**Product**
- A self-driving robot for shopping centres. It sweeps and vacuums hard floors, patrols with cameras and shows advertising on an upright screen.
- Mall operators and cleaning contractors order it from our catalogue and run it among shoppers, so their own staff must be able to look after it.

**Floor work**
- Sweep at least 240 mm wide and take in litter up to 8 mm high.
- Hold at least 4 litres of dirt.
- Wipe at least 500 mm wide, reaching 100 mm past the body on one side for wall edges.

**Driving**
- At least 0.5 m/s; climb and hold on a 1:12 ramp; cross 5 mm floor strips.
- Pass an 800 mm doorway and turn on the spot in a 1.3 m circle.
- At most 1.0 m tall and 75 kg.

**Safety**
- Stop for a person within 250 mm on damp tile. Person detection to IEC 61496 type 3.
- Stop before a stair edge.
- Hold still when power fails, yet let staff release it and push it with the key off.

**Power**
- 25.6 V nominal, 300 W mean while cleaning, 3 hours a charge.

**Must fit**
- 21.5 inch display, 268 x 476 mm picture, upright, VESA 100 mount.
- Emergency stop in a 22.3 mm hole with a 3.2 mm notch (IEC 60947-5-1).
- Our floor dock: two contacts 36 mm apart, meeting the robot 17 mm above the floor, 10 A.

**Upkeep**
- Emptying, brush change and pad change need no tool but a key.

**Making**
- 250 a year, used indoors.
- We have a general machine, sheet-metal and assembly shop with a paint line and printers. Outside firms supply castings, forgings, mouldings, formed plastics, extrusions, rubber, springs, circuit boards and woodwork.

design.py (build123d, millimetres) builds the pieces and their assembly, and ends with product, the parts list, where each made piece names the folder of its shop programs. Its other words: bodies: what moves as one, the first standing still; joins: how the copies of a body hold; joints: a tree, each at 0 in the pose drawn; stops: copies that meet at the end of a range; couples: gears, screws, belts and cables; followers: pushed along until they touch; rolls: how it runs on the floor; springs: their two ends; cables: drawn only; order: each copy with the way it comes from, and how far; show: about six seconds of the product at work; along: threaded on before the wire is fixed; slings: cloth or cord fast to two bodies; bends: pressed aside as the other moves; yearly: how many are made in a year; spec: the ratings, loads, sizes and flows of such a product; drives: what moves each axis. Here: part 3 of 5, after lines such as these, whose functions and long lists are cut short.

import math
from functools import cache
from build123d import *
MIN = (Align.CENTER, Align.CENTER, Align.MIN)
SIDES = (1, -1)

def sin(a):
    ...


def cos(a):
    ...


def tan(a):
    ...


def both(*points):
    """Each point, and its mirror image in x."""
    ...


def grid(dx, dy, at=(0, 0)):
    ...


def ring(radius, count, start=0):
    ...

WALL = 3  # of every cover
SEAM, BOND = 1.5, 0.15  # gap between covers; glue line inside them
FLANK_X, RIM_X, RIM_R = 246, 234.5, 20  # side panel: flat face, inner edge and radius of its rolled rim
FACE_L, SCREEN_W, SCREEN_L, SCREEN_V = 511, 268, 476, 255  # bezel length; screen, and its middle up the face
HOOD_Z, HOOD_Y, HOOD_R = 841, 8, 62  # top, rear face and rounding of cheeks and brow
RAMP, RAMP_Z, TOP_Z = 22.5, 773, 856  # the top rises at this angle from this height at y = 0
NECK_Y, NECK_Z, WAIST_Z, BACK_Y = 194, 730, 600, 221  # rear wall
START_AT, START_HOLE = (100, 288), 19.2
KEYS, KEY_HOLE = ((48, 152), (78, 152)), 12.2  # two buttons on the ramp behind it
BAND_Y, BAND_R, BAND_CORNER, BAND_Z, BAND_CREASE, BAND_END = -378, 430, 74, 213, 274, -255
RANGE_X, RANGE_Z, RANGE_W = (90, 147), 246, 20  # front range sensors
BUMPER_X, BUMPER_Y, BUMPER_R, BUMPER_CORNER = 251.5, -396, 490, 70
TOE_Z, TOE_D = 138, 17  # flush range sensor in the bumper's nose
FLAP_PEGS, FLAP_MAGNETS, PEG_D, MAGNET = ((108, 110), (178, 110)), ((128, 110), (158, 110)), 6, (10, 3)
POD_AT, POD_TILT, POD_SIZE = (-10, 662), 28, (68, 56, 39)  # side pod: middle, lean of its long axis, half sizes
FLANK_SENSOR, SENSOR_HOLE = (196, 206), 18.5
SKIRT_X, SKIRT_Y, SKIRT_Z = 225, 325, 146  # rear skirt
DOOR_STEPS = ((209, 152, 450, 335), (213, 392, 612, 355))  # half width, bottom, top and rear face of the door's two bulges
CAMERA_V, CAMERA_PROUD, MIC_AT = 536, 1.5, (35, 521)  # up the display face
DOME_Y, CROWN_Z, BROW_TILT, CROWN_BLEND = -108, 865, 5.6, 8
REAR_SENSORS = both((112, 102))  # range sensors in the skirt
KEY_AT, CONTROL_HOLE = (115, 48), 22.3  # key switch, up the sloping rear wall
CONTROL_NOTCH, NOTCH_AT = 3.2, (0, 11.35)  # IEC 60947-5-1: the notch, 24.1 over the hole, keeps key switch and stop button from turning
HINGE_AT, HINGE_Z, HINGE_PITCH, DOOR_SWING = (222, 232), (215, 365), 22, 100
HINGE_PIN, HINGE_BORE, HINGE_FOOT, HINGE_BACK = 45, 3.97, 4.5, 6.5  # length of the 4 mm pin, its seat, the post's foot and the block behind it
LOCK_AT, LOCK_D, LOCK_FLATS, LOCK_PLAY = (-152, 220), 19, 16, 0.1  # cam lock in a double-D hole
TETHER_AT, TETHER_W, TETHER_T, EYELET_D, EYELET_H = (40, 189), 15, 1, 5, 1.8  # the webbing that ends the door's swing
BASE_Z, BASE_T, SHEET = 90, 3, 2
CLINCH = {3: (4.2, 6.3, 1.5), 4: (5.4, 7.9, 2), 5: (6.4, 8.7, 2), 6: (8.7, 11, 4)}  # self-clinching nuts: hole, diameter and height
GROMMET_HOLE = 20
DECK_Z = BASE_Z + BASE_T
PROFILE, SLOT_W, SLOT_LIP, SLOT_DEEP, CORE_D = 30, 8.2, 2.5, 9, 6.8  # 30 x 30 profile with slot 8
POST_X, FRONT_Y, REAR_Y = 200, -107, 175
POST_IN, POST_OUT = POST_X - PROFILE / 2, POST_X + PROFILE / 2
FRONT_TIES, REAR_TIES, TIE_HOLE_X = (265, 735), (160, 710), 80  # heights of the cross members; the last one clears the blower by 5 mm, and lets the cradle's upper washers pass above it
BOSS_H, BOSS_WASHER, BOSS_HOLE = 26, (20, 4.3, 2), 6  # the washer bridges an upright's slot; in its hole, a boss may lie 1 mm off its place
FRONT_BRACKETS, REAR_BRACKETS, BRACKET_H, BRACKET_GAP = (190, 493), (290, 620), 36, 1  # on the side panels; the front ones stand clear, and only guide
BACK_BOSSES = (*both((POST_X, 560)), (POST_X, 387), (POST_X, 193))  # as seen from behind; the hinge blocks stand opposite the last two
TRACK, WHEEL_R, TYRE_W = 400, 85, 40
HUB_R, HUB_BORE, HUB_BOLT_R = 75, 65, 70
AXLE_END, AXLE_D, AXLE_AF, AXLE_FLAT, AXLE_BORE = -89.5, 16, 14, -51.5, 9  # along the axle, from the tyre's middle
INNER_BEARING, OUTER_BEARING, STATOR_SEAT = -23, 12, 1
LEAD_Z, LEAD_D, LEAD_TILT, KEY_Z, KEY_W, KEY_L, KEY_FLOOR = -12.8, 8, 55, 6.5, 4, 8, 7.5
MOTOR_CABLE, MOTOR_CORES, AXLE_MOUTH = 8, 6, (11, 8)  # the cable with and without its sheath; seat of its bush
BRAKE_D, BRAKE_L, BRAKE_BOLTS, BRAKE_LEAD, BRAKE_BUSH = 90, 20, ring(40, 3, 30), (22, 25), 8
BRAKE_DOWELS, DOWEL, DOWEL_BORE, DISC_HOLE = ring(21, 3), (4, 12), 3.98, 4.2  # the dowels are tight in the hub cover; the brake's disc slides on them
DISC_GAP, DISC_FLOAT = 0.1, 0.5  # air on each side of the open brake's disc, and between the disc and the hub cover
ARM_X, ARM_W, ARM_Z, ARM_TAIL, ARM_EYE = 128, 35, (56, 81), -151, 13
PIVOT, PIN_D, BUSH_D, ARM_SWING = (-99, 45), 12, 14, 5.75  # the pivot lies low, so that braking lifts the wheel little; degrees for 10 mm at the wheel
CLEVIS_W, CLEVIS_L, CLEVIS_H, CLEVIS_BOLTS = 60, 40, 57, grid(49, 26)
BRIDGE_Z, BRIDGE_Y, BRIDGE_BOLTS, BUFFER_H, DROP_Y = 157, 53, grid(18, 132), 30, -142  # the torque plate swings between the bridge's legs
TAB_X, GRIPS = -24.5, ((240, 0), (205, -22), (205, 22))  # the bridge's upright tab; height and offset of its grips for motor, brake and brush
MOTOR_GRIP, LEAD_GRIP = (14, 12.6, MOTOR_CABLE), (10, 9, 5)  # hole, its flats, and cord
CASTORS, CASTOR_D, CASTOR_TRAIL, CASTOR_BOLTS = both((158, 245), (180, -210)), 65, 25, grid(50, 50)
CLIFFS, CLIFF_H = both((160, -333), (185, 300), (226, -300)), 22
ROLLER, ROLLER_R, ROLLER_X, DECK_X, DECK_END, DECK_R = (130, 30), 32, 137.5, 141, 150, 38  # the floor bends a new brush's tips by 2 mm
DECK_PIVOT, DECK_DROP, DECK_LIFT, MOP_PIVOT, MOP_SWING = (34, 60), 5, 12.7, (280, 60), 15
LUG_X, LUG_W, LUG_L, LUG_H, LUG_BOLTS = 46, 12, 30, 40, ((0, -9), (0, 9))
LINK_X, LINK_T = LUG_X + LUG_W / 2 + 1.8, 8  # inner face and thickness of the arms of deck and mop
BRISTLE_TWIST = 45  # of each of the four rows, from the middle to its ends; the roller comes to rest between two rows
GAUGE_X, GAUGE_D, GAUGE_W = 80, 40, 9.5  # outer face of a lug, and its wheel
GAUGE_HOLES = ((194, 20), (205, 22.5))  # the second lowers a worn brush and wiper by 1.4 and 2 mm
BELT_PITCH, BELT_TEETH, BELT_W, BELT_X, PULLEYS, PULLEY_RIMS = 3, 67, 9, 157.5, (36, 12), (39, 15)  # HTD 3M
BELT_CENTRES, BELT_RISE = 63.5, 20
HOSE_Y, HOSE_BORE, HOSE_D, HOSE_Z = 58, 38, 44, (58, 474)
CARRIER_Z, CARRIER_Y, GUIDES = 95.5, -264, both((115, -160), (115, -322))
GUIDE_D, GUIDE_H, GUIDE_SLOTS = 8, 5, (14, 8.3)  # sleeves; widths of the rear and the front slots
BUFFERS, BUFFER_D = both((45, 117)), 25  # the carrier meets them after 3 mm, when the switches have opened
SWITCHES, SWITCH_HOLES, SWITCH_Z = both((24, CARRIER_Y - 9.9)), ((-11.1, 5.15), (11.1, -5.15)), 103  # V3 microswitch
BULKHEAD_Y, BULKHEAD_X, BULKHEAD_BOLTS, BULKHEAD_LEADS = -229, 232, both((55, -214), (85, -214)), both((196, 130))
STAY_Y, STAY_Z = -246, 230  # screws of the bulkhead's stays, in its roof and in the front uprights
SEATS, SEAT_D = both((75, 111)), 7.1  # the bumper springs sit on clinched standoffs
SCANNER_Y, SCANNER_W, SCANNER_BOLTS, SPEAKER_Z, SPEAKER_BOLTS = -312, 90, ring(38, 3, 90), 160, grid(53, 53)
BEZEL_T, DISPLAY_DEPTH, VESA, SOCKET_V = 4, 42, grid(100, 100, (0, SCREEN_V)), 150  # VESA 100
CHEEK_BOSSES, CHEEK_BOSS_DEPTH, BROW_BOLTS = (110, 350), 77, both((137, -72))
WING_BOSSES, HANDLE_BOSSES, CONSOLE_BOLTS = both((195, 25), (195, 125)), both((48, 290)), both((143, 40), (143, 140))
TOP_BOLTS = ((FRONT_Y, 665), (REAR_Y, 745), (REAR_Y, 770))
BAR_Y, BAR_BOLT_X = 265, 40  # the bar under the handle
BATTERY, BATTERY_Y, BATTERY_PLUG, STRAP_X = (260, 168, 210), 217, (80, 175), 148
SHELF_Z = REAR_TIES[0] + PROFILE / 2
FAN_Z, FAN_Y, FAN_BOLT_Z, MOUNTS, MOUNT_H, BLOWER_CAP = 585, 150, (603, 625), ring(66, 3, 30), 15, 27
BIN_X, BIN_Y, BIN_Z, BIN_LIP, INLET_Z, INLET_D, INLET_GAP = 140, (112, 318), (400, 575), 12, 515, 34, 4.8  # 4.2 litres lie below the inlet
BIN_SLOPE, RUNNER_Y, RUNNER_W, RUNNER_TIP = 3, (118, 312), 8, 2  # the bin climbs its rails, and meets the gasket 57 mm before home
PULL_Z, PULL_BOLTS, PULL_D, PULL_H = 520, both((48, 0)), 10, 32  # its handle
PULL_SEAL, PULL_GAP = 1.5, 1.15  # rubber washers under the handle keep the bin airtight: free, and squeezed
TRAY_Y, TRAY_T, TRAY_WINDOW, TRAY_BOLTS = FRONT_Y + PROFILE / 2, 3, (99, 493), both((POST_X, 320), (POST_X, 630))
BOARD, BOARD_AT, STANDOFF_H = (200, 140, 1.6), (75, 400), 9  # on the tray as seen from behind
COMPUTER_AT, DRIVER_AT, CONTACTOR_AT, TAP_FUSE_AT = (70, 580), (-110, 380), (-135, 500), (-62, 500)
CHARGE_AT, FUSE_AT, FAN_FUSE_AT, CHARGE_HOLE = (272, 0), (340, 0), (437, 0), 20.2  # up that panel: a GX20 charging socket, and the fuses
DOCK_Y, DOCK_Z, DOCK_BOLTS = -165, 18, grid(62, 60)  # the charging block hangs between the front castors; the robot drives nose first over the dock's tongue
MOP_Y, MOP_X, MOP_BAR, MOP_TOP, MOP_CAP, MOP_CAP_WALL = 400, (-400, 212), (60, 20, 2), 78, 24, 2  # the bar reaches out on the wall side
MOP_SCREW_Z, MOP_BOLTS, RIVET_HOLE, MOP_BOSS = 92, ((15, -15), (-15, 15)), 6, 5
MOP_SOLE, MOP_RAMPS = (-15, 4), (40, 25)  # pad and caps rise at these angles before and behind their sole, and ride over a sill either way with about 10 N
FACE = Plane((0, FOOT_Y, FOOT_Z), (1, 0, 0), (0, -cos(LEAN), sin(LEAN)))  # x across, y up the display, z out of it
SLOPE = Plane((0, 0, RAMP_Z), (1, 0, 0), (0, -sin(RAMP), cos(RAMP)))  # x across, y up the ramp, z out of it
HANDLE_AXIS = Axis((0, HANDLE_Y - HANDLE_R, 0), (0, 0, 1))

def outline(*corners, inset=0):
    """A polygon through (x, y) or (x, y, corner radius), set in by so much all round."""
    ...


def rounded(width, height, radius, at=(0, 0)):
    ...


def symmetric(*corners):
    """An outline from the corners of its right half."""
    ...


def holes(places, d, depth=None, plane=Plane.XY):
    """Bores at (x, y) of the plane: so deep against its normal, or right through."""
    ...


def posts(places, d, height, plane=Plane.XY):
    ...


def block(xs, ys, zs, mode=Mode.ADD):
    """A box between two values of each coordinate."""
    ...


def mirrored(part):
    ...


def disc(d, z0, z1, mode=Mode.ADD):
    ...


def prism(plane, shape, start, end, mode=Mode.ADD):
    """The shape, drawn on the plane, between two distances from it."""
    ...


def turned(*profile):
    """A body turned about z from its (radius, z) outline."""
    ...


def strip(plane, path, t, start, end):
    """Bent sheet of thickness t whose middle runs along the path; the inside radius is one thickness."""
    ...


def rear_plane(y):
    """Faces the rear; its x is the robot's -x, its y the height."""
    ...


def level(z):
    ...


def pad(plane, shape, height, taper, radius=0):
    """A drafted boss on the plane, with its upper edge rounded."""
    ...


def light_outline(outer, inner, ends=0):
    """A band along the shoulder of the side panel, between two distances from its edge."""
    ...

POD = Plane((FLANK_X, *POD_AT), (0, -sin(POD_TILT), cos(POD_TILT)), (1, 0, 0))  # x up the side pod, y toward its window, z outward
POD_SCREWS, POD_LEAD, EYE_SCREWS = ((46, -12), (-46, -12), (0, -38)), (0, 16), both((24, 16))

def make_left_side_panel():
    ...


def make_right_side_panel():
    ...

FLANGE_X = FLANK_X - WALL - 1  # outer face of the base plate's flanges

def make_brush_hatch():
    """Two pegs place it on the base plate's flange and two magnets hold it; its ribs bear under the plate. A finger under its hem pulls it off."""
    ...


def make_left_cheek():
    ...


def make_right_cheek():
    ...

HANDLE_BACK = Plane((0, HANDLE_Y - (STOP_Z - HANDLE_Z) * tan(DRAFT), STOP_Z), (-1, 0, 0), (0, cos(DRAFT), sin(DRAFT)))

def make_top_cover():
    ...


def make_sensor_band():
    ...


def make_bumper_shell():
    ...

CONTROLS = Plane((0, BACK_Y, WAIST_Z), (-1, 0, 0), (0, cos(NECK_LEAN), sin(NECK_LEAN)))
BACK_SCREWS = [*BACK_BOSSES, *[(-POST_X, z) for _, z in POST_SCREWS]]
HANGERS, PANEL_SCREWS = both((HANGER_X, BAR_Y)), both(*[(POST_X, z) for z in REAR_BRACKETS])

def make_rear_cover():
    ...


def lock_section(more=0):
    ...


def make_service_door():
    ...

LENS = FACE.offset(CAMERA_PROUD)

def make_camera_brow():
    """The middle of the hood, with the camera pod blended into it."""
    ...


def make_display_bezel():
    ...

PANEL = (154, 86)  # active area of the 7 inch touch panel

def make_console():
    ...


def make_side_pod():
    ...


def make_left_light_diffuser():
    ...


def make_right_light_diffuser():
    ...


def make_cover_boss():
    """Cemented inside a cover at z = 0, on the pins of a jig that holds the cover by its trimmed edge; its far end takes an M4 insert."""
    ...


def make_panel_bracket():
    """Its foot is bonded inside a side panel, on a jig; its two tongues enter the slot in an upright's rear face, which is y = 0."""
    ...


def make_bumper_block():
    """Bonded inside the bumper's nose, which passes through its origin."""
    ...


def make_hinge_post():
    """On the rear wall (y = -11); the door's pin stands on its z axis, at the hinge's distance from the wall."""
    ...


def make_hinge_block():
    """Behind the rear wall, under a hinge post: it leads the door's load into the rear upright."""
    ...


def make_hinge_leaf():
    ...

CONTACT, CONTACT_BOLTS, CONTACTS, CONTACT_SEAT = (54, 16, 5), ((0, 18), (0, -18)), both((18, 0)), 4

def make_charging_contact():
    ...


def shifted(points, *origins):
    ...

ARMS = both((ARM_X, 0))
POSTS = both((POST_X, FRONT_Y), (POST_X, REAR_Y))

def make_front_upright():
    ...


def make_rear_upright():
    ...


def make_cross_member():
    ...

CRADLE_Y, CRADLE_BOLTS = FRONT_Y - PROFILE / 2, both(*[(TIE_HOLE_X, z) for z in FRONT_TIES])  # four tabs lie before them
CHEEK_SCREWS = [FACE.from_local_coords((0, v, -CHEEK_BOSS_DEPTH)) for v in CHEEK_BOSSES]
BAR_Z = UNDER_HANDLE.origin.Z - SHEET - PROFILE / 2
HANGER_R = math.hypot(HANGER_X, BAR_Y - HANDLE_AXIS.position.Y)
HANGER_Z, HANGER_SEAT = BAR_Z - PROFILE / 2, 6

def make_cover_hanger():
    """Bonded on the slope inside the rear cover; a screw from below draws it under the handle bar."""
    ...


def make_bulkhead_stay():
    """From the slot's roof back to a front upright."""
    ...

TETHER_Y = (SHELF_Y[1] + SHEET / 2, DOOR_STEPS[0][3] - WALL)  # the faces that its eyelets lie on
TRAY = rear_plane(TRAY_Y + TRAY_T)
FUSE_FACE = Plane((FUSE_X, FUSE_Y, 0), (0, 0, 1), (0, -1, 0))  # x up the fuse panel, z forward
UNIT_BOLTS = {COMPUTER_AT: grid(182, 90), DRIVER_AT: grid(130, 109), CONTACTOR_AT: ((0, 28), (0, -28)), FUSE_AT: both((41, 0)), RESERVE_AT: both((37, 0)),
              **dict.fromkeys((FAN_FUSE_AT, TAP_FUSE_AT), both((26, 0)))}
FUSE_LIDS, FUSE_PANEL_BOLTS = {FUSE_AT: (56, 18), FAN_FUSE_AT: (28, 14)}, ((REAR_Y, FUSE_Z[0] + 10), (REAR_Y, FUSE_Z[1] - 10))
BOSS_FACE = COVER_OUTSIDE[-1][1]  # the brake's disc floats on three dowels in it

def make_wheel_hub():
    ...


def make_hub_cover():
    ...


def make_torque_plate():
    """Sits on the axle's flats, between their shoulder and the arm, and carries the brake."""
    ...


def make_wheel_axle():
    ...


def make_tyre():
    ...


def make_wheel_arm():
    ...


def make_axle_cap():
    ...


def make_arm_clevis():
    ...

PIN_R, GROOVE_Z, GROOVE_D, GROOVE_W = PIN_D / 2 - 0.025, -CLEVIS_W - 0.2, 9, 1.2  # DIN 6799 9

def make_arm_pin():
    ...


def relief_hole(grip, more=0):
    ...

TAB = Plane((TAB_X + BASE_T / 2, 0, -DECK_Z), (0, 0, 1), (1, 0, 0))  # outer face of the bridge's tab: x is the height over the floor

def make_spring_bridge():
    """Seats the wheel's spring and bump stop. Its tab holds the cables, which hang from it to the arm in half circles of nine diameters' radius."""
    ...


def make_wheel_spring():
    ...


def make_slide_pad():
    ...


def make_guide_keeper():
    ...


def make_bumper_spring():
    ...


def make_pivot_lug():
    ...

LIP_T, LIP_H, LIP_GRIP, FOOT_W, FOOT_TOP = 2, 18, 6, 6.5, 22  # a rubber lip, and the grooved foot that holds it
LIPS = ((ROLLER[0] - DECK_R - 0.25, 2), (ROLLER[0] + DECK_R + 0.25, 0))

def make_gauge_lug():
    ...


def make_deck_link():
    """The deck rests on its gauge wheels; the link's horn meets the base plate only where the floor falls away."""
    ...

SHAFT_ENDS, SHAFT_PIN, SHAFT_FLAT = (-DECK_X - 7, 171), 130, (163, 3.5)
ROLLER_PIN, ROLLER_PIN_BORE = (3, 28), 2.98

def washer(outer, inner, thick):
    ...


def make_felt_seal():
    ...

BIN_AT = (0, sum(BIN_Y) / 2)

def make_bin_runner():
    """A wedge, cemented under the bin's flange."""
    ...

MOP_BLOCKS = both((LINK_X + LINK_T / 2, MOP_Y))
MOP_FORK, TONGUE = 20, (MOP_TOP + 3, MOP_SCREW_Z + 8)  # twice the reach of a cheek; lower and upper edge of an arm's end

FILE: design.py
MOP_CAP_SCREWS = [(end - side * (MOP_CAP / 2 - MOP_CAP_WALL), -MOP_BAR[1] / 2) for end, side in zip(MOP_X, (-1, 1))]  # x and z on the bar's front
MOP_CAP_PLAY, MOP_PILOT = 0.25, 2.3


def make_mop_arm():
    """Its head meets the base plate at each end of the swing."""
    y, z = MOP_PIVOT
    head = z + (BASE_Z - z - 14 * sin(MOP_SWING)) / cos(MOP_SWING)
    with BuildPart() as arm:
        corners = ((y - 14, head), (y - 14, z - 12, 10), (y + 50, z - 12, 30), (MOP_Y - 38, TONGUE[0], 6), (MOP_Y + 14, TONGUE[0]), (MOP_Y + 14, TONGUE[1], 4),
                   (MOP_Y - 46, TONGUE[1], 20), (y + 44, z + 8, 15), (y + 14, z + 8, 6), (y + 14, head))
        prism(Plane.YZ, outline(*corners), 0, LINK_T)
        holes([MOP_PIVOT], 8.3, plane=Plane.YZ)
        holes([(MOP_Y, MOP_SCREW_Z)], 5, plane=Plane.YZ)
    return arm.part


def make_mop_bar():
    wide, high, wall = MOP_BAR
    with BuildPart() as bar:
        block(MOP_X, (-wide / 2, wide / 2), (-high, 0))
        block(MOP_X, (wall - wide / 2, wide / 2 - wall), (wall - high, -wall), Mode.SUBTRACT)
        holes(shifted(MOP_BOLTS, *[(x, 0) for x, _ in MOP_BLOCKS]), RIVET_HOLE, wall)
        holes(MOP_CAP_SCREWS, MOP_PILOT, wall, Plane.XZ.offset(wide / 2))
    return bar.part


def make_mop_block():
    """A thumb screw draws the arm against its cheek. The slot is open to the front: a bar that catches with about 50 N at its tip slips off the arms."""
    with BuildPart() as fork:
        prism(Plane.XY, rounded(44, 44, 7), 0, 3)
        posts(MOP_BOLTS, 13, MOP_BOSS)
        prism(Plane.YZ, symmetric((16, 0), (11, TONGUE[1] - MOP_TOP + 1, 5)), LINK_T / 2, MOP_FORK / 2)
        with BuildSketch(Plane.YZ), Locations((-10, MOP_SCREW_Z - MOP_TOP)):
            SlotCenterToCenter(20, 5.5)
        extrude(amount=MOP_FORK, mode=Mode.SUBTRACT)
        holes(MOP_BOLTS, 4.5)
        holes(MOP_BOLTS, 9.5, 1, level(1))  # for the rivet nuts' heads
        holes(MOP_BOLTS, 8.2, 20, level(MOP_BOSS + 20))
    return fork.part


MOP_CAP_HEM = 3 - MOP_TOP


def mop_sole(half, z, *radius):
    """The corners of the sole at this height, and of its two ramps."""
    (front, rear), (lead, trail) = MOP_SOLE, MOP_RAMPS
    return (-half, z + (half + front) * tan(lead), *radius), (front, z), (rear, z), (half, z + (half - rear) * tan(trail), *radius)


def make_left_mop_cap():
    """Open toward the bar at x = 0, whose top is z = 0; it reaches down beside the pad, and follows its ramps."""
    inner, top = MOP_BAR[0] / 2 + MOP_CAP_PLAY, MOP_CAP_WALL + MOP_CAP_PLAY
    half = inner + MOP_CAP_WALL
    with BuildPart() as cap:
        add(pad(Plane.YZ, outline(*mop_sole(half, MOP_CAP_HEM), (half, top, 2.5), (-half, top, 2.5)), MOP_CAP, 0, 1.5))
        block((0, MOP_CAP - MOP_CAP_WALL), (-inner, inner), (MOP_CAP_HEM, top - MOP_CAP_WALL), Mode.SUBTRACT)
        holes([(MOP_CAP / 2, -MOP_BAR[1] / 2)], 3.4, MOP_CAP_WALL, Plane.XZ.offset(half))
    return cap.part


def make_right_mop_cap():
    return mirrored(make_left_mop_cap())


# ---------------------------------------------------------------- standard parts
CAP_HEAD = {3: 5.5, 4: 7, 5: 8.5, 8: 13}  # ISO 4762
BUTTON_HEAD = {3: (5.7, 1.65), 4: (7.6, 2.2), 5: (9.5, 2.75), 6: (10.5, 3.3), 8: (14, 4.4)}  # ISO 7380
PAN_HEAD = {2.9: (5.5, 2.4), 3.5: (6.6, 2.9)}
PITCH = {3: 0.5, 4: 0.7, 5: 0.8, 6: 1, 8: 1.25, 12: 1, 18: 1, 19: 1, 20: 1, 22: 1.5, 30: 1}


def headed(d, length, head, high, crown, tip=0.12):
    with BuildPart() as screw:
        add(turned((0, -length), (d * (0.5 - tip), -length), (d / 2, -length + d * tip * (1 if tip < 0.2 else 2)), (d / 2, 0), (head / 2, 0),
                   (head / 2, high * crown[1]), (head * crown[0] / 2, high), (0, high)))
        with BuildSketch(level(high)):
            RegularPolygon(0.3 * d, 6, major_radius=False)
        extrude(amount=-high / 2, mode=Mode.SUBTRACT)
    return screw.part


@cache
def cap_screw(d, length):
    return headed(d, length, CAP_HEAD[d], d, (0.9, 0.9))


@cache
def button_screw(d, length):
    return headed(d, length, *BUTTON_HEAD[d], (0.62, 0.3))


def flanged_screw(d, length):
    """ISO 7380-2."""
    with BuildPart() as screw:
        add(button_screw(d, length))
        disc(2.35 * d, 0, 0.2 * d)
    return screw.part


@cache
def tapping_screw(d, length):
    return headed(d, length, *PAN_HEAD[d], (0.7, 0.55), tip=0.4)


def shoulder_screw(d, length, thread, below, head):
    """Its shoulder seats on z = 0."""
    with BuildPart() as screw:
        add(headed(d, length, head, 0.7 * d, (0.9, 0.9), tip=0.01).moved(Pos(0, 0, length)))
        disc(thread, -below, 0)
    return screw.part


def hex_nut(d, flats, high):
    with BuildPart() as nut:
        with BuildSketch():
            RegularPolygon(flats / 2, 6, major_radius=False)
            Circle(d / 2, mode=Mode.SUBTRACT)
        extrude(amount=high)
    return nut.part


def stepped(bore, *steps):
    """A round part from (diameter, from z, to z) steps."""
    with BuildPart() as part:
        for step in steps:
            disc(*step)
        if bore:
            holes([(0, 0)], bore)
    return part.part


def slot_nut(d):
    """For slot 8; the profile's face is z = 0, and the slot runs along y. Its sprung ball bears on the slot's floor, and keeps it in place."""
    with BuildPart() as nut:
        prism(Plane.XZ, symmetric((3.9, -1.3), (3.9, -SLOT_LIP), (6.5, -SLOT_LIP), (6.5, -5), (4.5, -7)), -8, 12)
        with Locations((0, -8, 2.5 - SLOT_DEEP)):
            Sphere(2.5)
        holes([(0, 0)], d)
    return nut.part


def clinch_nut(d):
    hole, body, high = CLINCH[d]
    return stepped(d, (hole, -0.9, 0), (body, 0, high))


def lock_nut(d, flats, metal, high):
    with BuildPart() as nut:
        add(hex_nut(d, flats, metal))
        add(stepped(d, (0.94 * flats, metal, high)))  # nylon insert
    return nut.part


def make_rivet_nut():
    """As it is set in the mop bar's wall."""
    return stepped(4, (9, 0, 1), (RIVET_HOLE, -7.7, 0))


def make_eyelet():
    rim = (EYELET_H - TETHER_T) / 2
    return stepped(4.2, (10, 0, rim), (EYELET_D, 0, EYELET_H), (10, EYELET_H - rim, EYELET_H))


def rubber_foot(d, high):
    return turned((0, -high), (0.42 * d, -high), (d / 2, 0), (0, 0))


def cable_grip(size):
    """Its head lies on z = 0, and its barb springs out behind the bridge's tab."""
    d, flats, cord = size
    with BuildPart() as grip:
        prism(Plane.XY, relief_hole(size, 1.5), 0, 0.4 * d + 1.6)
        prism(Plane.XY, relief_hole(size, -0.05), -BASE_T, 0)
        barb = -BASE_T - 0.5 * d - 1
        add(turned((0, barb), (0.41 * d, barb), (d / 2 + 0.5, -BASE_T), (0, -BASE_T)) & Box(2 * d, flats - 0.1, 4 * d, mode=Mode.PRIVATE))
        holes([(0, 0)], cord)
        block((-0.6, 0.6), (-d, d), (barb, 3), Mode.SUBTRACT)  # the split between its halves
    return grip.part


def make_set_screw():
    with BuildPart() as screw:
        add(turned((0, -4), (1.15, -4), (1.5, -3.65), (1.5, 0), (0, 0)))
        with BuildSketch():
            RegularPolygon(0.75, 6, major_radius=False)
        extrude(amount=-1.2, mode=Mode.SUBTRACT)
    return screw.part


def thumb_screw(d, length, high):
    """DIN 464."""
    rim = high - 0.5 * d - 1.5
    return turned((0, -length), (0.38 * d, -length), (d / 2, 0.12 * d - length), (d / 2, 0), (d, 0), (d, rim), (2 * d, rim, 0.5), (2 * d, high, 0.5), (0, high))


def rubber_buffer(tip):
    """It hangs under z = 0, from a tapped hole."""
    with BuildPart() as buffer:
        add(turned((0, -BUFFER_H), (tip / 2, -BUFFER_H), (BUFFER_D / 2, -5), (BUFFER_D / 2, 0), (0, 0)))
        holes([(0, 0)], 6, 9)
    return buffer.part


def make_bin_handle():
    (left, _), (right, _) = PULL_BOLTS
    with BuildLine() as run:
        FilletPolyline((left, 0, 0), (left, 0, PULL_H - PULL_D / 2), (right, 0, PULL_H - PULL_D / 2), (right, 0, 0), radius=12)
    with BuildPart() as handle:
        with BuildSketch(), Locations((left, 0)):
            Circle(PULL_D / 2)
        sweep(path=run.wire())
        holes(PULL_BOLTS, 4, 10, level(10))
    return handle.part


def make_hose_clip():
    with BuildPart() as clip:
        disc(HOSE_D + 1.6, 0, 9)
        posts([(HOSE_D / 2 + 4, 4.5)], 9, 22, Plane.XZ.offset(-11))  # worm screw
        holes([(0, 0)], HOSE_D)
    return clip.part


def grommet(panel):
    """In a panel under z = 0."""
    return stepped(15, (25, 0, 2), (GROMMET_HOLE, -panel, 0), (25, -panel - 2, -panel))


def make_e_clip():
    with BuildPart() as clip:
        add(washer(18.5, GROOVE_D, 1.1))
        prism(Plane.XY, symmetric((3.8, 0), (3.8, -3), (6, -10)), 0, 2, Mode.SUBTRACT)
    return clip.part


def make_stator_key():
    with BuildPart() as key:
        with BuildSketch(Plane.YZ.offset(KEY_FLOOR)), Locations((0, KEY_Z)):
            SlotOverall(KEY_L, KEY_W, rotation=90)
        extrude(amount=KEY_W)
    return key.part


def make_shaft_seal():
    return turned((8.47, 3.5), (12, 1), (8.9, 1), (8.9, 0), (15, 0), (15, 7), (13.5, 7), (13.5, 2), (10.5, 5.5), (8.47, 5.5))


def make_motor_stator():
    with BuildPart() as stator:
        add(turned((10, STATOR_SEAT), (16, STATOR_SEAT), (16, 3), (38, 3), (38, -14), (57.5, -14), (57.5, 10), (38, 10), (38, 8), (16, 8), (16, 10.5), (10, 10.5)))
        with PolarLocations(56, 27):
            Box(12, 2.5, 40, mode=Mode.SUBTRACT)
        block((0, 11.8), (-KEY_W / 2, KEY_W / 2), (0, 12), Mode.SUBTRACT)
    return stator.part


def make_encoder_reader():
    with BuildPart() as reader:
        block((-8, 8), (-36, -26.2), (-16.5, 3))
    return reader.part


DISC_Z = (AXLE_FLAT + 12.7, AXLE_FLAT + 17.3)


def make_brake_body():
    """Magnet, springs, armature and counter plate; the axle passes through it."""
    face, low, high = AXLE_FLAT + BRAKE_L, DISC_Z[0] - DISC_GAP, DISC_Z[1] + DISC_GAP
    with BuildPart() as body:
        add(turned((13, AXLE_FLAT), (BRAKE_D / 2, AXLE_FLAT), (BRAKE_D / 2, face), (27.5, face), (27.5, high), (36, high), (36, low), (13, low)))
        holes(BRAKE_BOLTS, 4, 8, level(AXLE_FLAT + 8))
    return body.part


def make_brake_disc():
    with BuildPart() as rotor:
        add(stepped(26, (70, *DISC_Z), (52, DISC_Z[0], BOSS_FACE - DISC_FLOAT)))
        holes(BRAKE_DOWELS, DISC_HOLE)
    return rotor.part


def make_gauge_wheel():
    return turned((4.1, 0), (GAUGE_D / 2, 0, 3), (GAUGE_D / 2, GAUGE_W, 3), (4.1, GAUGE_W))


CASTOR_AXLE = (CASTOR_TRAIL, CASTOR_D / 2 - BASE_Z)  # y and z under the plate


def make_castor_plate():
    with BuildPart() as plate:
        prism(Plane.XY, rounded(66, 66, 6), -2.5, 0)
        holes(CASTOR_BOLTS, 6.6)
        add(turned((0, -2.5), (17, -2.5), (21, -6.5), (4, -6.5), (4, -14.2), (6.5, -14.2), (5, -16), (0, -16)))
    return plate.part


def make_castor_fork():
    y, z = CASTOR_AXLE
    with BuildPart() as fork:
        strip(rear_plane(0), [(-15.25, z - 12), (-15.25, -12.75), (15.25, -12.75), (15.25, z - 12)], 2.5, -30, 45)
        prism(Plane.YZ, outline((-21, 0), (-21, -20), (y - 5, z - 10, 6), (y + 11, z - 10, 6), (21, -20), (21, 0)), -20, 20, Mode.INTERSECT)
        add(turned((0, -11.5), (22, -11.5), (21, -6.7), (0, -6.7)))
        holes([(0, 0)], 8.2, 20)
        posts([CASTOR_AXLE], 6, 32, Plane.YZ.offset(-16))
        for side in SIDES:
            posts([CASTOR_AXLE], 10, side * 3, Plane.YZ.offset(side * 16.5))
    return fork.part


def make_castor_wheel():
    rim = CASTOR_D / 2
    return turned((3.1, -13.8), (8, -13.8), (8, -6), (rim - 9, -6), (rim - 9, -12), (rim, -12, 5), (rim, 12, 5), (rim - 9, 12), (rim - 9, 6), (8, 6), (8, 13.8),
                  (3.1, 13.8))

PULLEY_FACE, PULLEY_FLANGE, PULLEY_HUB = 10.3, 1.2, 7
PITCH_R = [teeth * BELT_PITCH / (2 * math.pi) for teeth in PULLEYS]
BELT_ANGLE = math.asin((PITCH_R[0] - PITCH_R[1]) / BELT_CENTRES)
BELT_RUN = BELT_CENTRES * math.cos(BELT_ANGLE)
SET_SCREW_Z = PULLEY_FACE / 2 + PULLEY_FLANGE + PULLEY_HUB / 2


def pulley(which, bore, hub, side):
    """HTD 3M, with its teeth about z = 0 in mesh with the belt, and its hub to that side."""
    teeth, tip = PULLEYS[which], PITCH_R[which] - 0.38
    first = math.degrees(math.pi / 2 - BELT_ANGLE - (BELT_PITCH / 2 - which * BELT_RUN) / PITCH_R[which])
    edge = PULLEY_FACE / 2 + PULLEY_FLANGE
    with BuildPart() as wheel:
        with BuildSketch():
            Circle(tip)
            with PolarLocations(tip, teeth, first):
                add(outline((0.3, 1.15), (-1.28, 0.92, 0.8), (-1.28, -0.92, 0.8), (0.3, -1.15)), mode=Mode.SUBTRACT)
        extrude(amount=PULLEY_FACE / 2, both=True)
        for way in SIDES:
            disc(PULLEY_RIMS[which], way * PULLEY_FACE / 2, way * edge)
        disc(hub, side * edge, side * (edge + PULLEY_HUB))
        holes([(0, 0)], bore)
        holes([(0, side * SET_SCREW_Z)], 3, hub, Plane.YZ.offset(hub))
    return wheel.part


def on_belt(s, h):
    """The point s along the belt, from the top of the large pulley, and h outside its pitch line."""
    (big, small), a = PITCH_R, BELT_ANGLE
    wrap = small * (math.pi - 2 * a)
    if s < BELT_RUN:
        return (big + h) * math.sin(a) + s * math.cos(a), (big + h) * math.cos(a) - s * math.sin(a)
    if s < BELT_RUN + wrap:
        t = math.pi / 2 - a - (s - BELT_RUN) / small
        return BELT_CENTRES + (small + h) * math.cos(t), (small + h) * math.sin(t)
    s -= BELT_RUN + wrap
    if s < BELT_RUN:
        return BELT_CENTRES + (small + h) * math.sin(a) - s * math.cos(a), -(small + h) * math.cos(a) - s * math.sin(a)
    t = a - math.pi / 2 - (s - BELT_RUN) / big
    return (big + h) * math.cos(t), (big + h) * math.sin(t)


def make_brush_belt():
    tooth = ((-1.1, -0.34), (-0.5, -1.5), (0.5, -1.5), (1.1, -0.34))
    top, end = on_belt(0, 0.8), on_belt(BELT_RUN, 0.8)
    with BuildPart() as belt:
        with BuildSketch():
            with BuildLine():
                Line(top, end)
                ThreePointArc(end, (BELT_CENTRES + PITCH_R[1] + 0.8, 0), (end[0], -end[1]))
                Line((end[0], -end[1]), (top[0], -top[1]))
                ThreePointArc((top[0], -top[1]), (-PITCH_R[0] - 0.8, 0), top)
            make_face()
            add(outline(*[on_belt((k + 0.5) * BELT_PITCH + u, h) for k in range(BELT_TEETH) for u, h in tooth]), mode=Mode.SUBTRACT)
        extrude(amount=BELT_W / 2, both=True)
    return belt.part


MOTOR_L, MOTOR_FACE_BOLTS, ARMATURE, MOTOR_FLAT = 67, ring(14.5, 2, 90), (26, -48, -12), 2


def make_brush_motor():
    """A can of size 775; its face is z = 0."""
    with BuildPart() as motor:
        add(stepped(0, (42, -MOTOR_L + 4, 0), (17.5, 0, 3), (16, -MOTOR_L, 0)))
        holes([(0, 0)], 5.1, 62, level(4))
        disc(ARMATURE[0] + 1, ARMATURE[1] - 0.1, ARMATURE[2] + 0.1, Mode.SUBTRACT)
        holes(MOTOR_FACE_BOLTS, 4, 7)
    return motor.part


def make_brush_motor_shaft():
    with BuildPart() as shaft:
        add(stepped(0, (5, -57, 22.5), ARMATURE))
        block((MOTOR_FLAT, 3), (-3, 3), (4, 23), Mode.SUBTRACT)
    return shaft.part


def make_brush_roller():
    """The open slot in its end slides over the shaft's cross pin."""
    with BuildPart() as roller:
        disc(30, -ROLLER_X, ROLLER_X)
        holes([(0, 0)], 10.05)
        block((-16, 16), (-1.55, 1.55), (SHAFT_PIN - ROLLER_PIN[0] / 2, ROLLER_X), Mode.SUBTRACT)
    return roller.part


def make_bristle_row():
    """A chevron: its ends lead, and sweep the dirt to the window in the middle."""
    with BuildSketch() as row:
        with Locations((15, 0)):
            Rectangle(ROLLER_R - 15.1, 1.5, align=(Align.MIN, Align.CENTER))
    with BuildPart() as bristles:
        add(Solid.extrude_linear_with_rotation(row.sketch.face(), (0, 0, 0), (0, 0, ROLLER_X - 2), BRISTLE_TWIST))
        mirror(about=Plane.XY)
    return bristles.part


def make_mop_pad():
    half, high, reach = MOP_BAR[0] / 2 - 2, MOP_TOP - MOP_BAR[1], (MOP_X[1] - MOP_X[0]) / 2 - 1
    with BuildPart() as foam:
        prism(Plane.YZ, outline(*mop_sole(half, 0, 4), (half, high), (-half, high)), -reach, reach)
    return foam.part


def make_blower():
    """Its feet stand on z = 0, its inlet is below, its driver in the cap on top; the air leaves by the ports round the shell."""
    with BuildPart() as blower:
        add(turned((22, -6), (38, -6), (38, 0), (55, 0), (55, 40, 8), (BLOWER_CAP, 40), (BLOWER_CAP, 88, 4), (0, 88), (0, 70), (2.6, 70), (2.6, 37), (52, 37, 4),
                   (52, 3), (22, 3)))
        with PolarLocations(0, 3, 30):
            add(turned((0, 0), (8, 0), (8, 3), (0, 3)).moved(Pos(66, 0, 0)))
            add(Solid.make_box(13, 16, 3).moved(Pos(53, -8, 0)))
        holes(MOUNTS, 4.5)
        with Locations((0, 0, 25)), PolarLocations(54, 9):
            Box(10, 20, 10, mode=Mode.SUBTRACT)
    return blower.part


def make_impeller():
    with BuildPart() as impeller:
        add(turned((0, 10), (6, 10), (14, 19), (46, 19), (46, 21), (2.5, 21), (2.5, 69), (0, 69)))
        with PolarLocations(0, 9):
            add(Solid.extrude(outline((18, 0), (44, 13), (43.4, 14.2), (17.4, 1.2)).moved(Pos(0, 0, 5)), (0, 0, 14)))
    return impeller.part


def rubber_mount(d, high, thread, stud):
    """A stud below z = 0, and a tapped hole on top."""
    with BuildPart() as mount:
        add(stepped(0, (d, 0, high), (thread, -stud, 0)))
        holes([(0, 0)], thread, 7, level(high))
    return mount.part


def make_filter():
    with BuildPart() as panel:
        prism(Plane.XY, rounded(2 * BIN_X + 22, BIN_Y[1] - BIN_Y[0] + 22, 6), 0, 4)
        prism(Plane.XY, rounded(2 * BIN_X - 36, BIN_Y[1] - BIN_Y[0] - 36, 4), 0, 4, Mode.SUBTRACT)
        chamfer(panel.faces().sort_by(Axis.Z)[-1].edges(), 2)
        half = BIN_X - 16
        folds = [(x, -22 * (k % 2)) for k, x in enumerate(half * (i / 12 - 1) for i in range(25))]
        prism(Plane.XZ, outline(*[(x, z + 1.5) for x, z in folds], *[(x, z - 0.5) for x, z in folds[::-1]]), 16 + BIN_Y[0] - BIN_AT[1], BIN_Y[1] - BIN_AT[1] - 16)
        for side in SIDES:
            block((-half, half), (side * (BIN_Y[1] - BIN_AT[1] - 18), side * (BIN_Y[1] - BIN_AT[1] - 16)), (-23, 1))
    return panel.part


def make_battery():
    wide, deep, high = BATTERY
    with BuildPart() as pack:
        add(pad(Plane.XY, rounded(wide, deep, 8), high, 0, 4))
        with Locations((BATTERY_PLUG[0], -deep / 2, BATTERY_PLUG[1])):
            Box(70, 28, 44)  # its keyed sockets: power, data, dock and charger
    return pack.part


def make_display():
    with BuildPart() as display:
        prism(Plane.XY, rounded(300, 500, 4, (0, SCREEN_V)), 20 - DISPLAY_DEPTH, -BEZEL_T)
        prism(Plane.XY, rounded(220, 340, 10, (0, SCREEN_V + 30)), -DISPLAY_DEPTH, -BEZEL_T)
        block((-40, 40), (SOCKET_V - 10, SOCKET_V + 10), (-DISPLAY_DEPTH - 8, -BEZEL_T))  # power and video sockets
        holes(VESA, 4, 8, level(8 - DISPLAY_DEPTH))
    return display.part


def slab(width, height, z0, z1, radius=1, at=(0, 0)):
    with BuildPart() as part:
        prism(Plane.XY, rounded(width, height, radius, at), z0, z1)
    return part.part


def make_touch_panel():
    with BuildPart() as panel:
        add(slab(*PANEL, -WALL, -0.3, 4))
        add(slab(PANEL[0] + 12, PANEL[1] + 10, -WALL - 9, -WALL))
    return panel.part


def make_scanner():
    """Its head hangs through the slot's roof, which is under z = 0."""
    with BuildPart() as scanner:
        add(slab(SCANNER_W, SCANNER_W, 0, 55, 15))
        add(turned((0, -33), (24, -33, 3), (28, -4), (28, 0), (0, 0)))
        holes(SCANNER_BOLTS, 4, 7, level(7))
    return scanner.part


def make_speaker():
    with BuildPart() as speaker:
        add(slab(66, 66, 0, 2, 6))
        add(stepped(0, (45, -33, -19)))
        add(turned((0, -19), (15, -19), (30, -3), (30, 0), (0, 0)))
        add(turned((0, -7), (8, -10), (28, 2), (0, 2)), mode=Mode.SUBTRACT)
        block((-8, 8), (-28, -18), (-14, -12))  # terminals
        holes(SPEAKER_BOLTS, 3.6)
    return speaker.part


def make_microswitch():
    with BuildPart() as switch:
        add(slab(27.8, 15.9, 0, 10.3, 2))
        holes(SWITCH_HOLES, 3.1)
        block((4.8, 7.8), (3, 8), (3.05, 7.25), Mode.SUBTRACT)
        for x in (-6, 2):  # terminals
            block((x, x + 0.5), (-14, -7), (2.75, 7.55))
    return switch.part


def make_switch_plunger():
    with BuildPart() as plunger:
        block((4.9, 7.7), (4, CARRIER_Y - SHEET / 2 - SWITCHES[0][1]), (3.15, 7.15))
    return plunger.part


def make_side_eye():
    with BuildPart() as eye:
        with BuildSketch(), Locations((0, POD_LEAD[1] + 6)):
            Ellipse(34, 20)
        extrude(amount=23)
        fillet(eye.faces().sort_by(Axis.Z)[-1].edges(), 8)
        holes(EYE_SCREWS, 3, 7, level(7))
    return eye.part


def make_toe_sensor():
    """Its face is z = 0; its ears are bonded inside the bumper."""
    with BuildPart() as sensor:
        disc(TOE_D, -22, 0)
        add(slab(30, TOE_D, -WALL - 2.25, -WALL - 0.25, 4))
    return sensor.part


def make_led_strip():
    with BuildPart() as leds:
        prism(Plane.YZ, light_outline(7, 17, -6), -1, 1)
    return leds.part


PORTS = ("right depth", "right aerial", "serial", "audio", "power", "video", "touch", "scanner", "left aerial", "camera", "dome", "microphone", "left depth")
COMPUTER_SOCKETS = {name: (78 - 13 * k, 69, 20) for k, name in enumerate(PORTS)}


EAR = 2  # thickness of a unit's mounting flange


def ears(at, width, height):
    bolts = UNIT_BOLTS[at]
    with BuildPart() as flange:
        add(slab(max(width, 2 * bolts[0][0] + 12), max(height, 2 * bolts[0][1] + 12), 0, EAR, 3))
        holes(bolts, 4.5)
    return flange.part


def make_computer():
    with BuildPart() as computer:
        add(slab(170, 130, 0, 52, 3))
        with Locations((0, 0, 52)), GridLocations(12, 0, 13, 1):
            Box(7, 140, 20, mode=Mode.SUBTRACT)
        with Locations(*COMPUTER_SOCKETS.values()):
            Box(11, 8, 18, align=(Align.CENTER, Align.MAX, Align.CENTER))
        add(ears(COMPUTER_AT, 170, 130))
    return computer.part


def tray_unit(at, width, height, depth, *sockets):
    """A boxed unit, with its sockets as (x, y) on the face."""
    with BuildPart() as unit:
        add(slab(width, height, 0, depth, 3))
        with Locations(level(depth)), Locations(*sockets):
            Box(14, 10, 6, align=MIN)
        add(ears(at, width, height))
        if at in FUSE_LIDS:
            add(slab(*FUSE_LIDS[at], -SHEET - 6, 0, 2))
    return unit.part


DRIVER_SIZE, CONTACTOR_SIZE, FUSE_SIZE = (150, 97, 31), (50, 44, 45), (70, 26, 22)
DRIVER_SOCKETS, CONTACTOR_SOCKETS, FUSE_SOCKETS = ((-50, -30), (50, -30), (-40, 30), (50, 30)), (*grid(28, 24), (0, 0)), ((-24, 0), (0, 0), (24, 0))
HOLDER_SIZE, HOLDER_SOCKETS = (40, 20, 22), both((12, 0))  # of a single fuse
RESERVE_SIZE, RESERVE_SOCKETS = (62, 56, 32), ((0, 0),)


def make_charge_socket():
    """GX20; its flange bears on z = 0."""
    with BuildPart() as socket:
        add(stepped(0, (20, -8.5, 13), (24, -2.5, 0)))
        disc(17, 1, 13, Mode.SUBTRACT)
        posts(both((5.5, 0)), 2.5, 24.5, level(-13.5))
    return socket.part


def make_lock_barrel():
    with BuildPart() as barrel:
        prism(Plane.XY, lock_section(), -25, 0)
        disc(23, 0, 2.5)
        holes([(0, 0)], 13)
    return barrel.part


def make_lock_plug():
    """The cam hangs down behind the barrel."""
    with BuildPart() as plug:
        add(stepped(0, (12.9, -25.2, 2.5), (9, -30, -25)))
        prism(Plane.XY, rounded(16, 43, 7, (0, -13.5)), -27.2, -25.2)
        block((-1, 1), (-4, 4), (-6, 3), Mode.SUBTRACT)
    return plug.part


def control_body(high):
    """A collar on z = 0, and a barrel with a lug for the hole's notch."""
    with BuildPart() as body:
        add(stepped(0, (29.5, 0, high), (22, -22, 0)))
        posts([NOTCH_AT], CONTROL_NOTCH - 0.2, -2.5)
    return body.part


def make_key_switch():
    with BuildPart() as switch:
        add(control_body(12))
        block((-1, 1), (-4, 4), (2, 13), Mode.SUBTRACT)
    return switch.part


def make_stop_button():
    with BuildPart() as button:
        add(control_body(11))
        disc(14.2, -5, 11, Mode.SUBTRACT)
    return button.part


def contact_block():
    with BuildPart() as contacts:
        add(slab(30, 38, -46, -14, 2))
        disc(22, -22, -14, Mode.SUBTRACT)
    return contacts.part


# ---------------------------------------------------------------- places
X, Y, Z = Vector(1, 0, 0), Vector(0, 1, 0), Vector(0, 0, 1)
FLIP = Rot(180, 0, 0)


def aim(point, way):
    """A place at the point, whose z looks that way; its y is up where it can be."""
    way = Vector(way)
    return Plane(point, X if abs(way.Z) > 0.99 else Z.cross(way), way).location


def on(plane, points, z=0, flip=False):
    """Places at (x, y) of a plane or place, z above it, looking out of it or into it."""
    base = plane.location if isinstance(plane, Plane) else plane
    return [base * Pos(*p, z) * (FLIP if flip else Pos()) for p in points]


def flanks(x, points, inward=False):
    """Places at (y, z) on the planes at +x and -x, looking outward or inward."""
    return [aim((side * x, *p), X * side * (-1 if inward else 1)) for side in SIDES for p in points]


def lifted(places, z, flip=False):
    return [place * Pos(0, 0, z) * (FLIP if flip else Pos()) for place in places]


FLOOR = Plane.XY
WHEELS = flanks(TRACK / 2, [(0, WHEEL_R)])
CASTOR_PLACES = on(FLOOR, CASTORS, BASE_Z)
PINS = flanks(ARM_X + CLEVIS_W / 2, [PIVOT])
LINKS = flanks(LUG_X + LUG_W / 2, [DECK_PIVOT]) + flanks(LUG_X + LUG_W / 2, [MOP_PIVOT])
BELT_WAY = Vector(0, -cos(BELT_RISE), sin(BELT_RISE))  # from the roller to its motor
BIN_WAY = Vector(0, cos(BIN_SLOPE), -sin(BIN_SLOPE))
BELT = Plane((-BELT_X, *ROLLER), BELT_WAY, -X).location
SHAFT = BELT * Pos(0, 0, -BELT_X)
MOTOR_PLACE = BELT * Pos(BELT_CENTRES, 0, DECK_X - BELT_X)
ROLLER_BEARINGS, GAUGES = flanks(DECK_X, [ROLLER]), flanks(GAUGE_X, GAUGE_HOLES[:1])
TIES = [aim((0, y, z), X) for y, heights in ((FRONT_Y, FRONT_TIES), (REAR_Y, REAR_TIES)) for z in heights]
TIE_ENDS = flanks(POST_OUT, [(p.position.Y, p.position.Z) for p in TIES])
CRADLE_NUTS = on(rear_plane(CRADLE_Y - SHEET), CRADLE_BOLTS, flip=True)
BRACKETS = [Pos(side * POST_X, y + PROFILE / 2, z) * Rot(0, 90 - 90 * side, 0) for side in SIDES
            for y, heights in ((FRONT_Y + BRACKET_GAP, FRONT_BRACKETS), (REAR_Y, REAR_BRACKETS)) for z in heights]
PANEL_NUTS = [aim((side * POST_X, REAR_Y + PROFILE / 2, z), Y) for side in SIDES for z in REAR_BRACKETS]
CHEEK_PLACES = flanks(RIM_X - SEAM - WALL, [(p.Y, p.Z) for p in CHEEK_SCREWS], inward=True)
TOP_BOSSES = on(SLOPE, WING_BOSSES, -WALL, True) + on(FLOOR, HANDLE_BOSSES, TOP_Z - WALL, True) + on(SLOPE, CONSOLE_BOLTS, -WALL, True) + on(FLOOR, BROW_BOLTS,
                                                                                                                                             HOOD_Z - WALL, True)
REAR_PLACES, BACK_PLACES = on(rear_plane(BACK_Y - WALL), BACK_BOSSES, flip=True), on(rear_plane(BACK_Y), BACK_SCREWS)
INSERTS = lifted(CHEEK_PLACES + TOP_BOSSES, BOSS_H)
TOP_NUTS, DECK_NUTS = flanks(POST_OUT, TOP_BOLTS), flanks(POST_IN, [(REAR_Y, z) for z in FAN_BOLT_Z], inward=True)
TRAY_NUTS, FUSE_NUTS = on(rear_plane(TRAY_Y), TRAY_BOLTS), [aim((POST_IN, *at), -X) for at in FUSE_PANEL_BOLTS]
CHARGE_SOCKET = on(FUSE_FACE, [CHARGE_AT], flip=True)[0]
SHELF_NUTS = [Pos(x, y, SHELF_Z) * Rot(0, 0, 90) for x, y in both((STRAP_X, REAR_Y))]
BAR_NUTS = [Pos(x, y, BAR_Z + PROFILE / 2) * Rot(0, 0, 90) for x, y in both((BAR_BOLT_X, BAR_Y))]
HANGER_PLACES = [Pos(HANDLE_AXIS.position) * Rot(0, 0, -math.degrees(math.asin(x / HANGER_R))) * Pos(-HANDLE_AXIS.position) for x, _ in HANGERS]
HANGER_NUTS = [Pos(*at, HANGER_Z) * Rot(0, 0, 90) * FLIP for at in HANGERS]
STAY_NUTS = [aim((x, FRONT_Y - PROFILE / 2, STAY_Z), -Y) for x, _ in POSTS[:2]]
STAY_BOLTS = on(FLOOR, both((POST_X, STAY_Y)), BAND_Z, True)
BRIDGES = [Pos(*at, DECK_Z) * Rot(0, 0, turn) for at, turn in zip(ARMS, (0, 180))]
MOTOR_GRIPS, BRAKE_GRIPS, BRUSH_GRIPS = zip(*[on(at * TAB.location, GRIPS) for at in BRIDGES])
SWITCH_BOLTS = on(FLOOR, shifted(SWITCH_HOLES, *SWITCHES), BASE_Z, True)
TETHER_ENDS = [aim((TETHER_AT[0], y, TETHER_AT[1]), way) for y, way in zip(TETHER_Y, (Y, -Y))]
MOP_NUTS = on(FLOOR, shifted(MOP_BOLTS, *MOP_BLOCKS), MOP_TOP)
PODS = [POD.location, Plane((-FLANK_X, *POD_AT), -POD.x_dir, -X).location]
ROUND_SENSORS = flanks(FLANK_X, [FLANK_SENSOR]) + on(rear_plane(SKIRT_Y), REAR_SENSORS)
CAMERA, DOME = on(LENS, [(0, CAMERA_V)])[0], Pos(0, DOME_Y, CROWN_Z)
BUTTONS = on(SLOPE, KEYS)
START = Pos(*START_AT, TOP_Z)
KEY_SWITCH, STOP, TOE = on(CONTROLS, [KEY_AT])[0], HANDLE_BACK.location, aim((0, BUMPER_Y, TOE_Z), -Y)
FRONT_LIP, REAR_LIP = (aim((0, y - LIP_T / 2, z + LIP_H / 2), Y) for y, z in LIPS)
LOCK = aim((LOCK_AT[0], DOOR_STEPS[0][3], LOCK_AT[1]), Y)
DOCK, CONTACT_FACE = Pos(0, DOCK_Y, BASE_Z), DOCK_Z - BASE_Z + CONTACT_SEAT - CONTACT[2]
HINGES = [Pos(*HINGE_AT, z) for z in HINGE_Z]
SPIGOTS = on(rear_plane(CARRIER_Y - SHEET / 2), SEATS) + on(rear_plane(BULKHEAD_Y + SHEET / 2), SEATS, flip=True)
SPEAKER = aim((0, BULKHEAD_Y - SHEET / 2, SPEAKER_Z), -Y)
BLOWER = Pos(0, FAN_Y, FAN_Z + SHEET + MOUNT_H)
BOARD_PLACE = on(TRAY, [BOARD_AT], STANDOFF_H)[0]
AERIALS = on(SLOPE, both((195, 75)), -WALL, True)

if __name__ == "__main__":
    hub, hub_cover, axle, tyre, stator, key = make_wheel_hub(), make_hub_cover(), make_wheel_axle(), make_tyre(), make_motor_stator(), make_stator_key()
    rotor, encoder_ring, reader, seal = stepped(116.4, (2 * HUB_BORE, -14, 10)), stepped(45, (51, -17, -13.5)), make_encoder_reader(), make_shaft_seal()
    wheel_race, wheel_ring, roller_race, roller_ring = washer(22.8, 17, 10), washer(35, 23, 10), washer(12.5, 8, 7), washer(22, 12.7, 7)
    arm, axle_cap, clevis, pin, clip = make_wheel_arm(), make_axle_cap(), make_arm_clevis(), make_arm_pin(), make_e_clip()
    bridge, wheel_spring = make_spring_bridge(), make_wheel_spring()
    bush, drop_stop, bump_stop = stepped(PIN_D, (BUSH_D, -11, 0), (20, 0, 1)), rubber_foot(20, 4), rubber_buffer(12)
    castor_plate, castor_fork, castor_wheel, clinch = make_castor_plate(), make_castor_fork(), make_castor_wheel(), {d: clinch_nut(d) for d in CLINCH}
    motor_grip, lead_grip, lead_sleeve = cable_grip(MOTOR_GRIP), cable_grip(LEAD_GRIP), stepped(MOTOR_CORES + 0.5, (LEAD_D, 6, 18))
    axle_bush, dowel = stepped(MOTOR_CABLE, (AXLE_MOUTH[0], 0, AXLE_MOUTH[1]), (14, -2, 0)), stepped(0, (DOWEL[0], 0, DOWEL[1]))
    brake_body, brake_disc, torque_plate = make_brake_body(), make_brake_disc(), make_torque_plate()
    brake_bush = stepped(LEAD_GRIP[2], (BRAKE_BUSH, 0, BASE_T), (10, -1.5, 0))
    keeper, buffer, gauge_lug, gauge_wheel, bracket = make_guide_keeper(), rubber_buffer(BUFFER_D), make_gauge_lug(), make_gauge_wheel(), make_panel_bracket()
    hinge_block, hanger, boss_washer, cover_screw = make_hinge_block(), make_cover_hanger(), washer(*BOSS_WASHER), flanged_screw(4, 10)
    stay, rivet_nut, bristles, eyelet = make_bulkhead_stay(), make_rivet_nut(), make_bristle_row(), make_eyelet()
    penny, plain_washer, pull_seal = washer(16, 4.3, 1.2), washer(9, 4.3, 0.8), washer(PULL_D, 4, PULL_SEAL)
    front_upright, rear_upright, member, nut_m5, nut_m4 = make_front_upright(), make_rear_upright(), make_cross_member(), slot_nut(5), slot_nut(4)
    boss, insert, lug, link_screw, link_washer = make_cover_boss(), stepped(4, (5, -8, 0)), make_pivot_lug(), shoulder_screw(8, 10, 6, 11, 13), washer(16, 8.4, 1.6)
    slider, guide_sleeve, bumper_spring, bumper_block = make_slide_pad(), washer(GUIDE_D, 4.3, GUIDE_H), make_bumper_spring(), make_bumper_block()
    switch, plunger, felt, runner, mount = make_microswitch(), make_switch_plunger(), make_felt_seal(), make_bin_runner(), rubber_mount(15, MOUNT_H, 4, 6)
    pod, eye, leds, post, leaf, contact = make_side_pod(), make_side_eye(), make_led_strip(), make_hinge_post(), make_hinge_leaf(), make_charging_contact()
    mop_arm, mop_block, mop_screw, cap_thumb_screw = make_mop_arm(), make_mop_block(), thumb_screw(5, 16, 11.5), thumb_screw(4, 20, 9.5)
    set_screw, hose_clip, hinge_pin, spigot = make_set_screw(), make_hose_clip(), stepped(0, (4, 0, HINGE_PIN)), washer(SEAT_D, 5, 8)
    cliff, cliff_nut, range_sensor = stepped(0, (12, -14, CLIFF_H)), hex_nut(12, 17, 4), slab(RANGE_W, RANGE_W, -24, 0, 4.5)
    round_sensor, sensor_nut, camera_nut = stepped(0, (26, 0, 3), (18, -20, 0)), hex_nut(18, 24, 4), washer(36, 30, 4)
    button, button_nut, collar_nut, contacts = stepped(0, (14, 0, 2), (9, 2, 7), (12, -18, 0)), hex_nut(12, 14, 2), washer(29, 22, 6), contact_block()
    deck_link, standoff, aerial = make_deck_link(), washer(CLINCH[3][0], 3, TRAY_T + STANDOFF_H), slab(24, 56, 0, 1.5)
    assembly = Compound(children=[
        # the skin
        make_left_side_panel(),  # Left side panel-1
        make_right_side_panel(),  # Right side panel-1

        make_brush_hatch(),  # Brush hatch-1
        *[place * stepped(0, (MAGNET[0], 0, MAGNET[1])) for place in on(Plane.YZ, FLAP_MAGNETS, FLANGE_X)],  # Hatch magnet
        make_left_cheek(),  # Left cheek-1
        make_right_cheek(),  # Right cheek-1
        make_camera_brow(),  # Camera brow-1
        make_top_cover(),  # Top cover-1
        make_console(),  # Console-1
        make_sensor_band(),  # Sensor band-1
        make_bumper_shell(),  # Bumper shell-1
        make_rear_cover(),  # Rear cover-1
        make_service_door(),  # Service door-1
        FACE.location * make_display_bezel(),  # Display bezel-1
        make_left_light_diffuser(),  # Left light diffuser-1
        make_right_light_diffuser(),  # Right light diffuser-1
        *[Pos(side * (RIM_X - 1), 0, 0) * leds for side in SIDES],  # LED strip
        *[place * pod for place in PODS],  # Side pod
        *[place * eye for place in PODS],  # Side depth sensor
        *[place * tapping_screw(2.9, 13) for at in PODS for place in on(at, POD_SCREWS, -WALL, True)],  # Pod screw
        *[place * button_screw(3, 8) for at in PODS for place in on(at, EYE_SCREWS, -WALL, True)],  # Depth sensor screw
        *[place * round_sensor for place in ROUND_SENSORS],  # Round range sensor
        TOE * make_toe_sensor(),  # Toe sensor-1
        *[place * sensor_nut for place in lifted(ROUND_SENSORS, -WALL, True)],  # Sensor nut
        *[place * boss for place in lifted(CHEEK_PLACES + TOP_BOSSES + REAR_PLACES, BOND)],  # Cover boss
        *[place * insert for place in INSERTS],  # Boss insert
        *[place * boss_washer for place in lifted(REAR_PLACES, BOSS_H)],  # Boss washer
        *[place * bracket for place in BRACKETS],  # Panel bracket
        *[place * cover_screw for place in lifted(PANEL_NUTS, SHEET)],  # Side panel screw
        *[place * nut_m4 for place in PANEL_NUTS],  # Side panel nut
        *[place * cover_screw for place in lifted(CHEEK_PLACES + TOP_BOSSES, BOSS_H + SHEET)],  # Cover screw
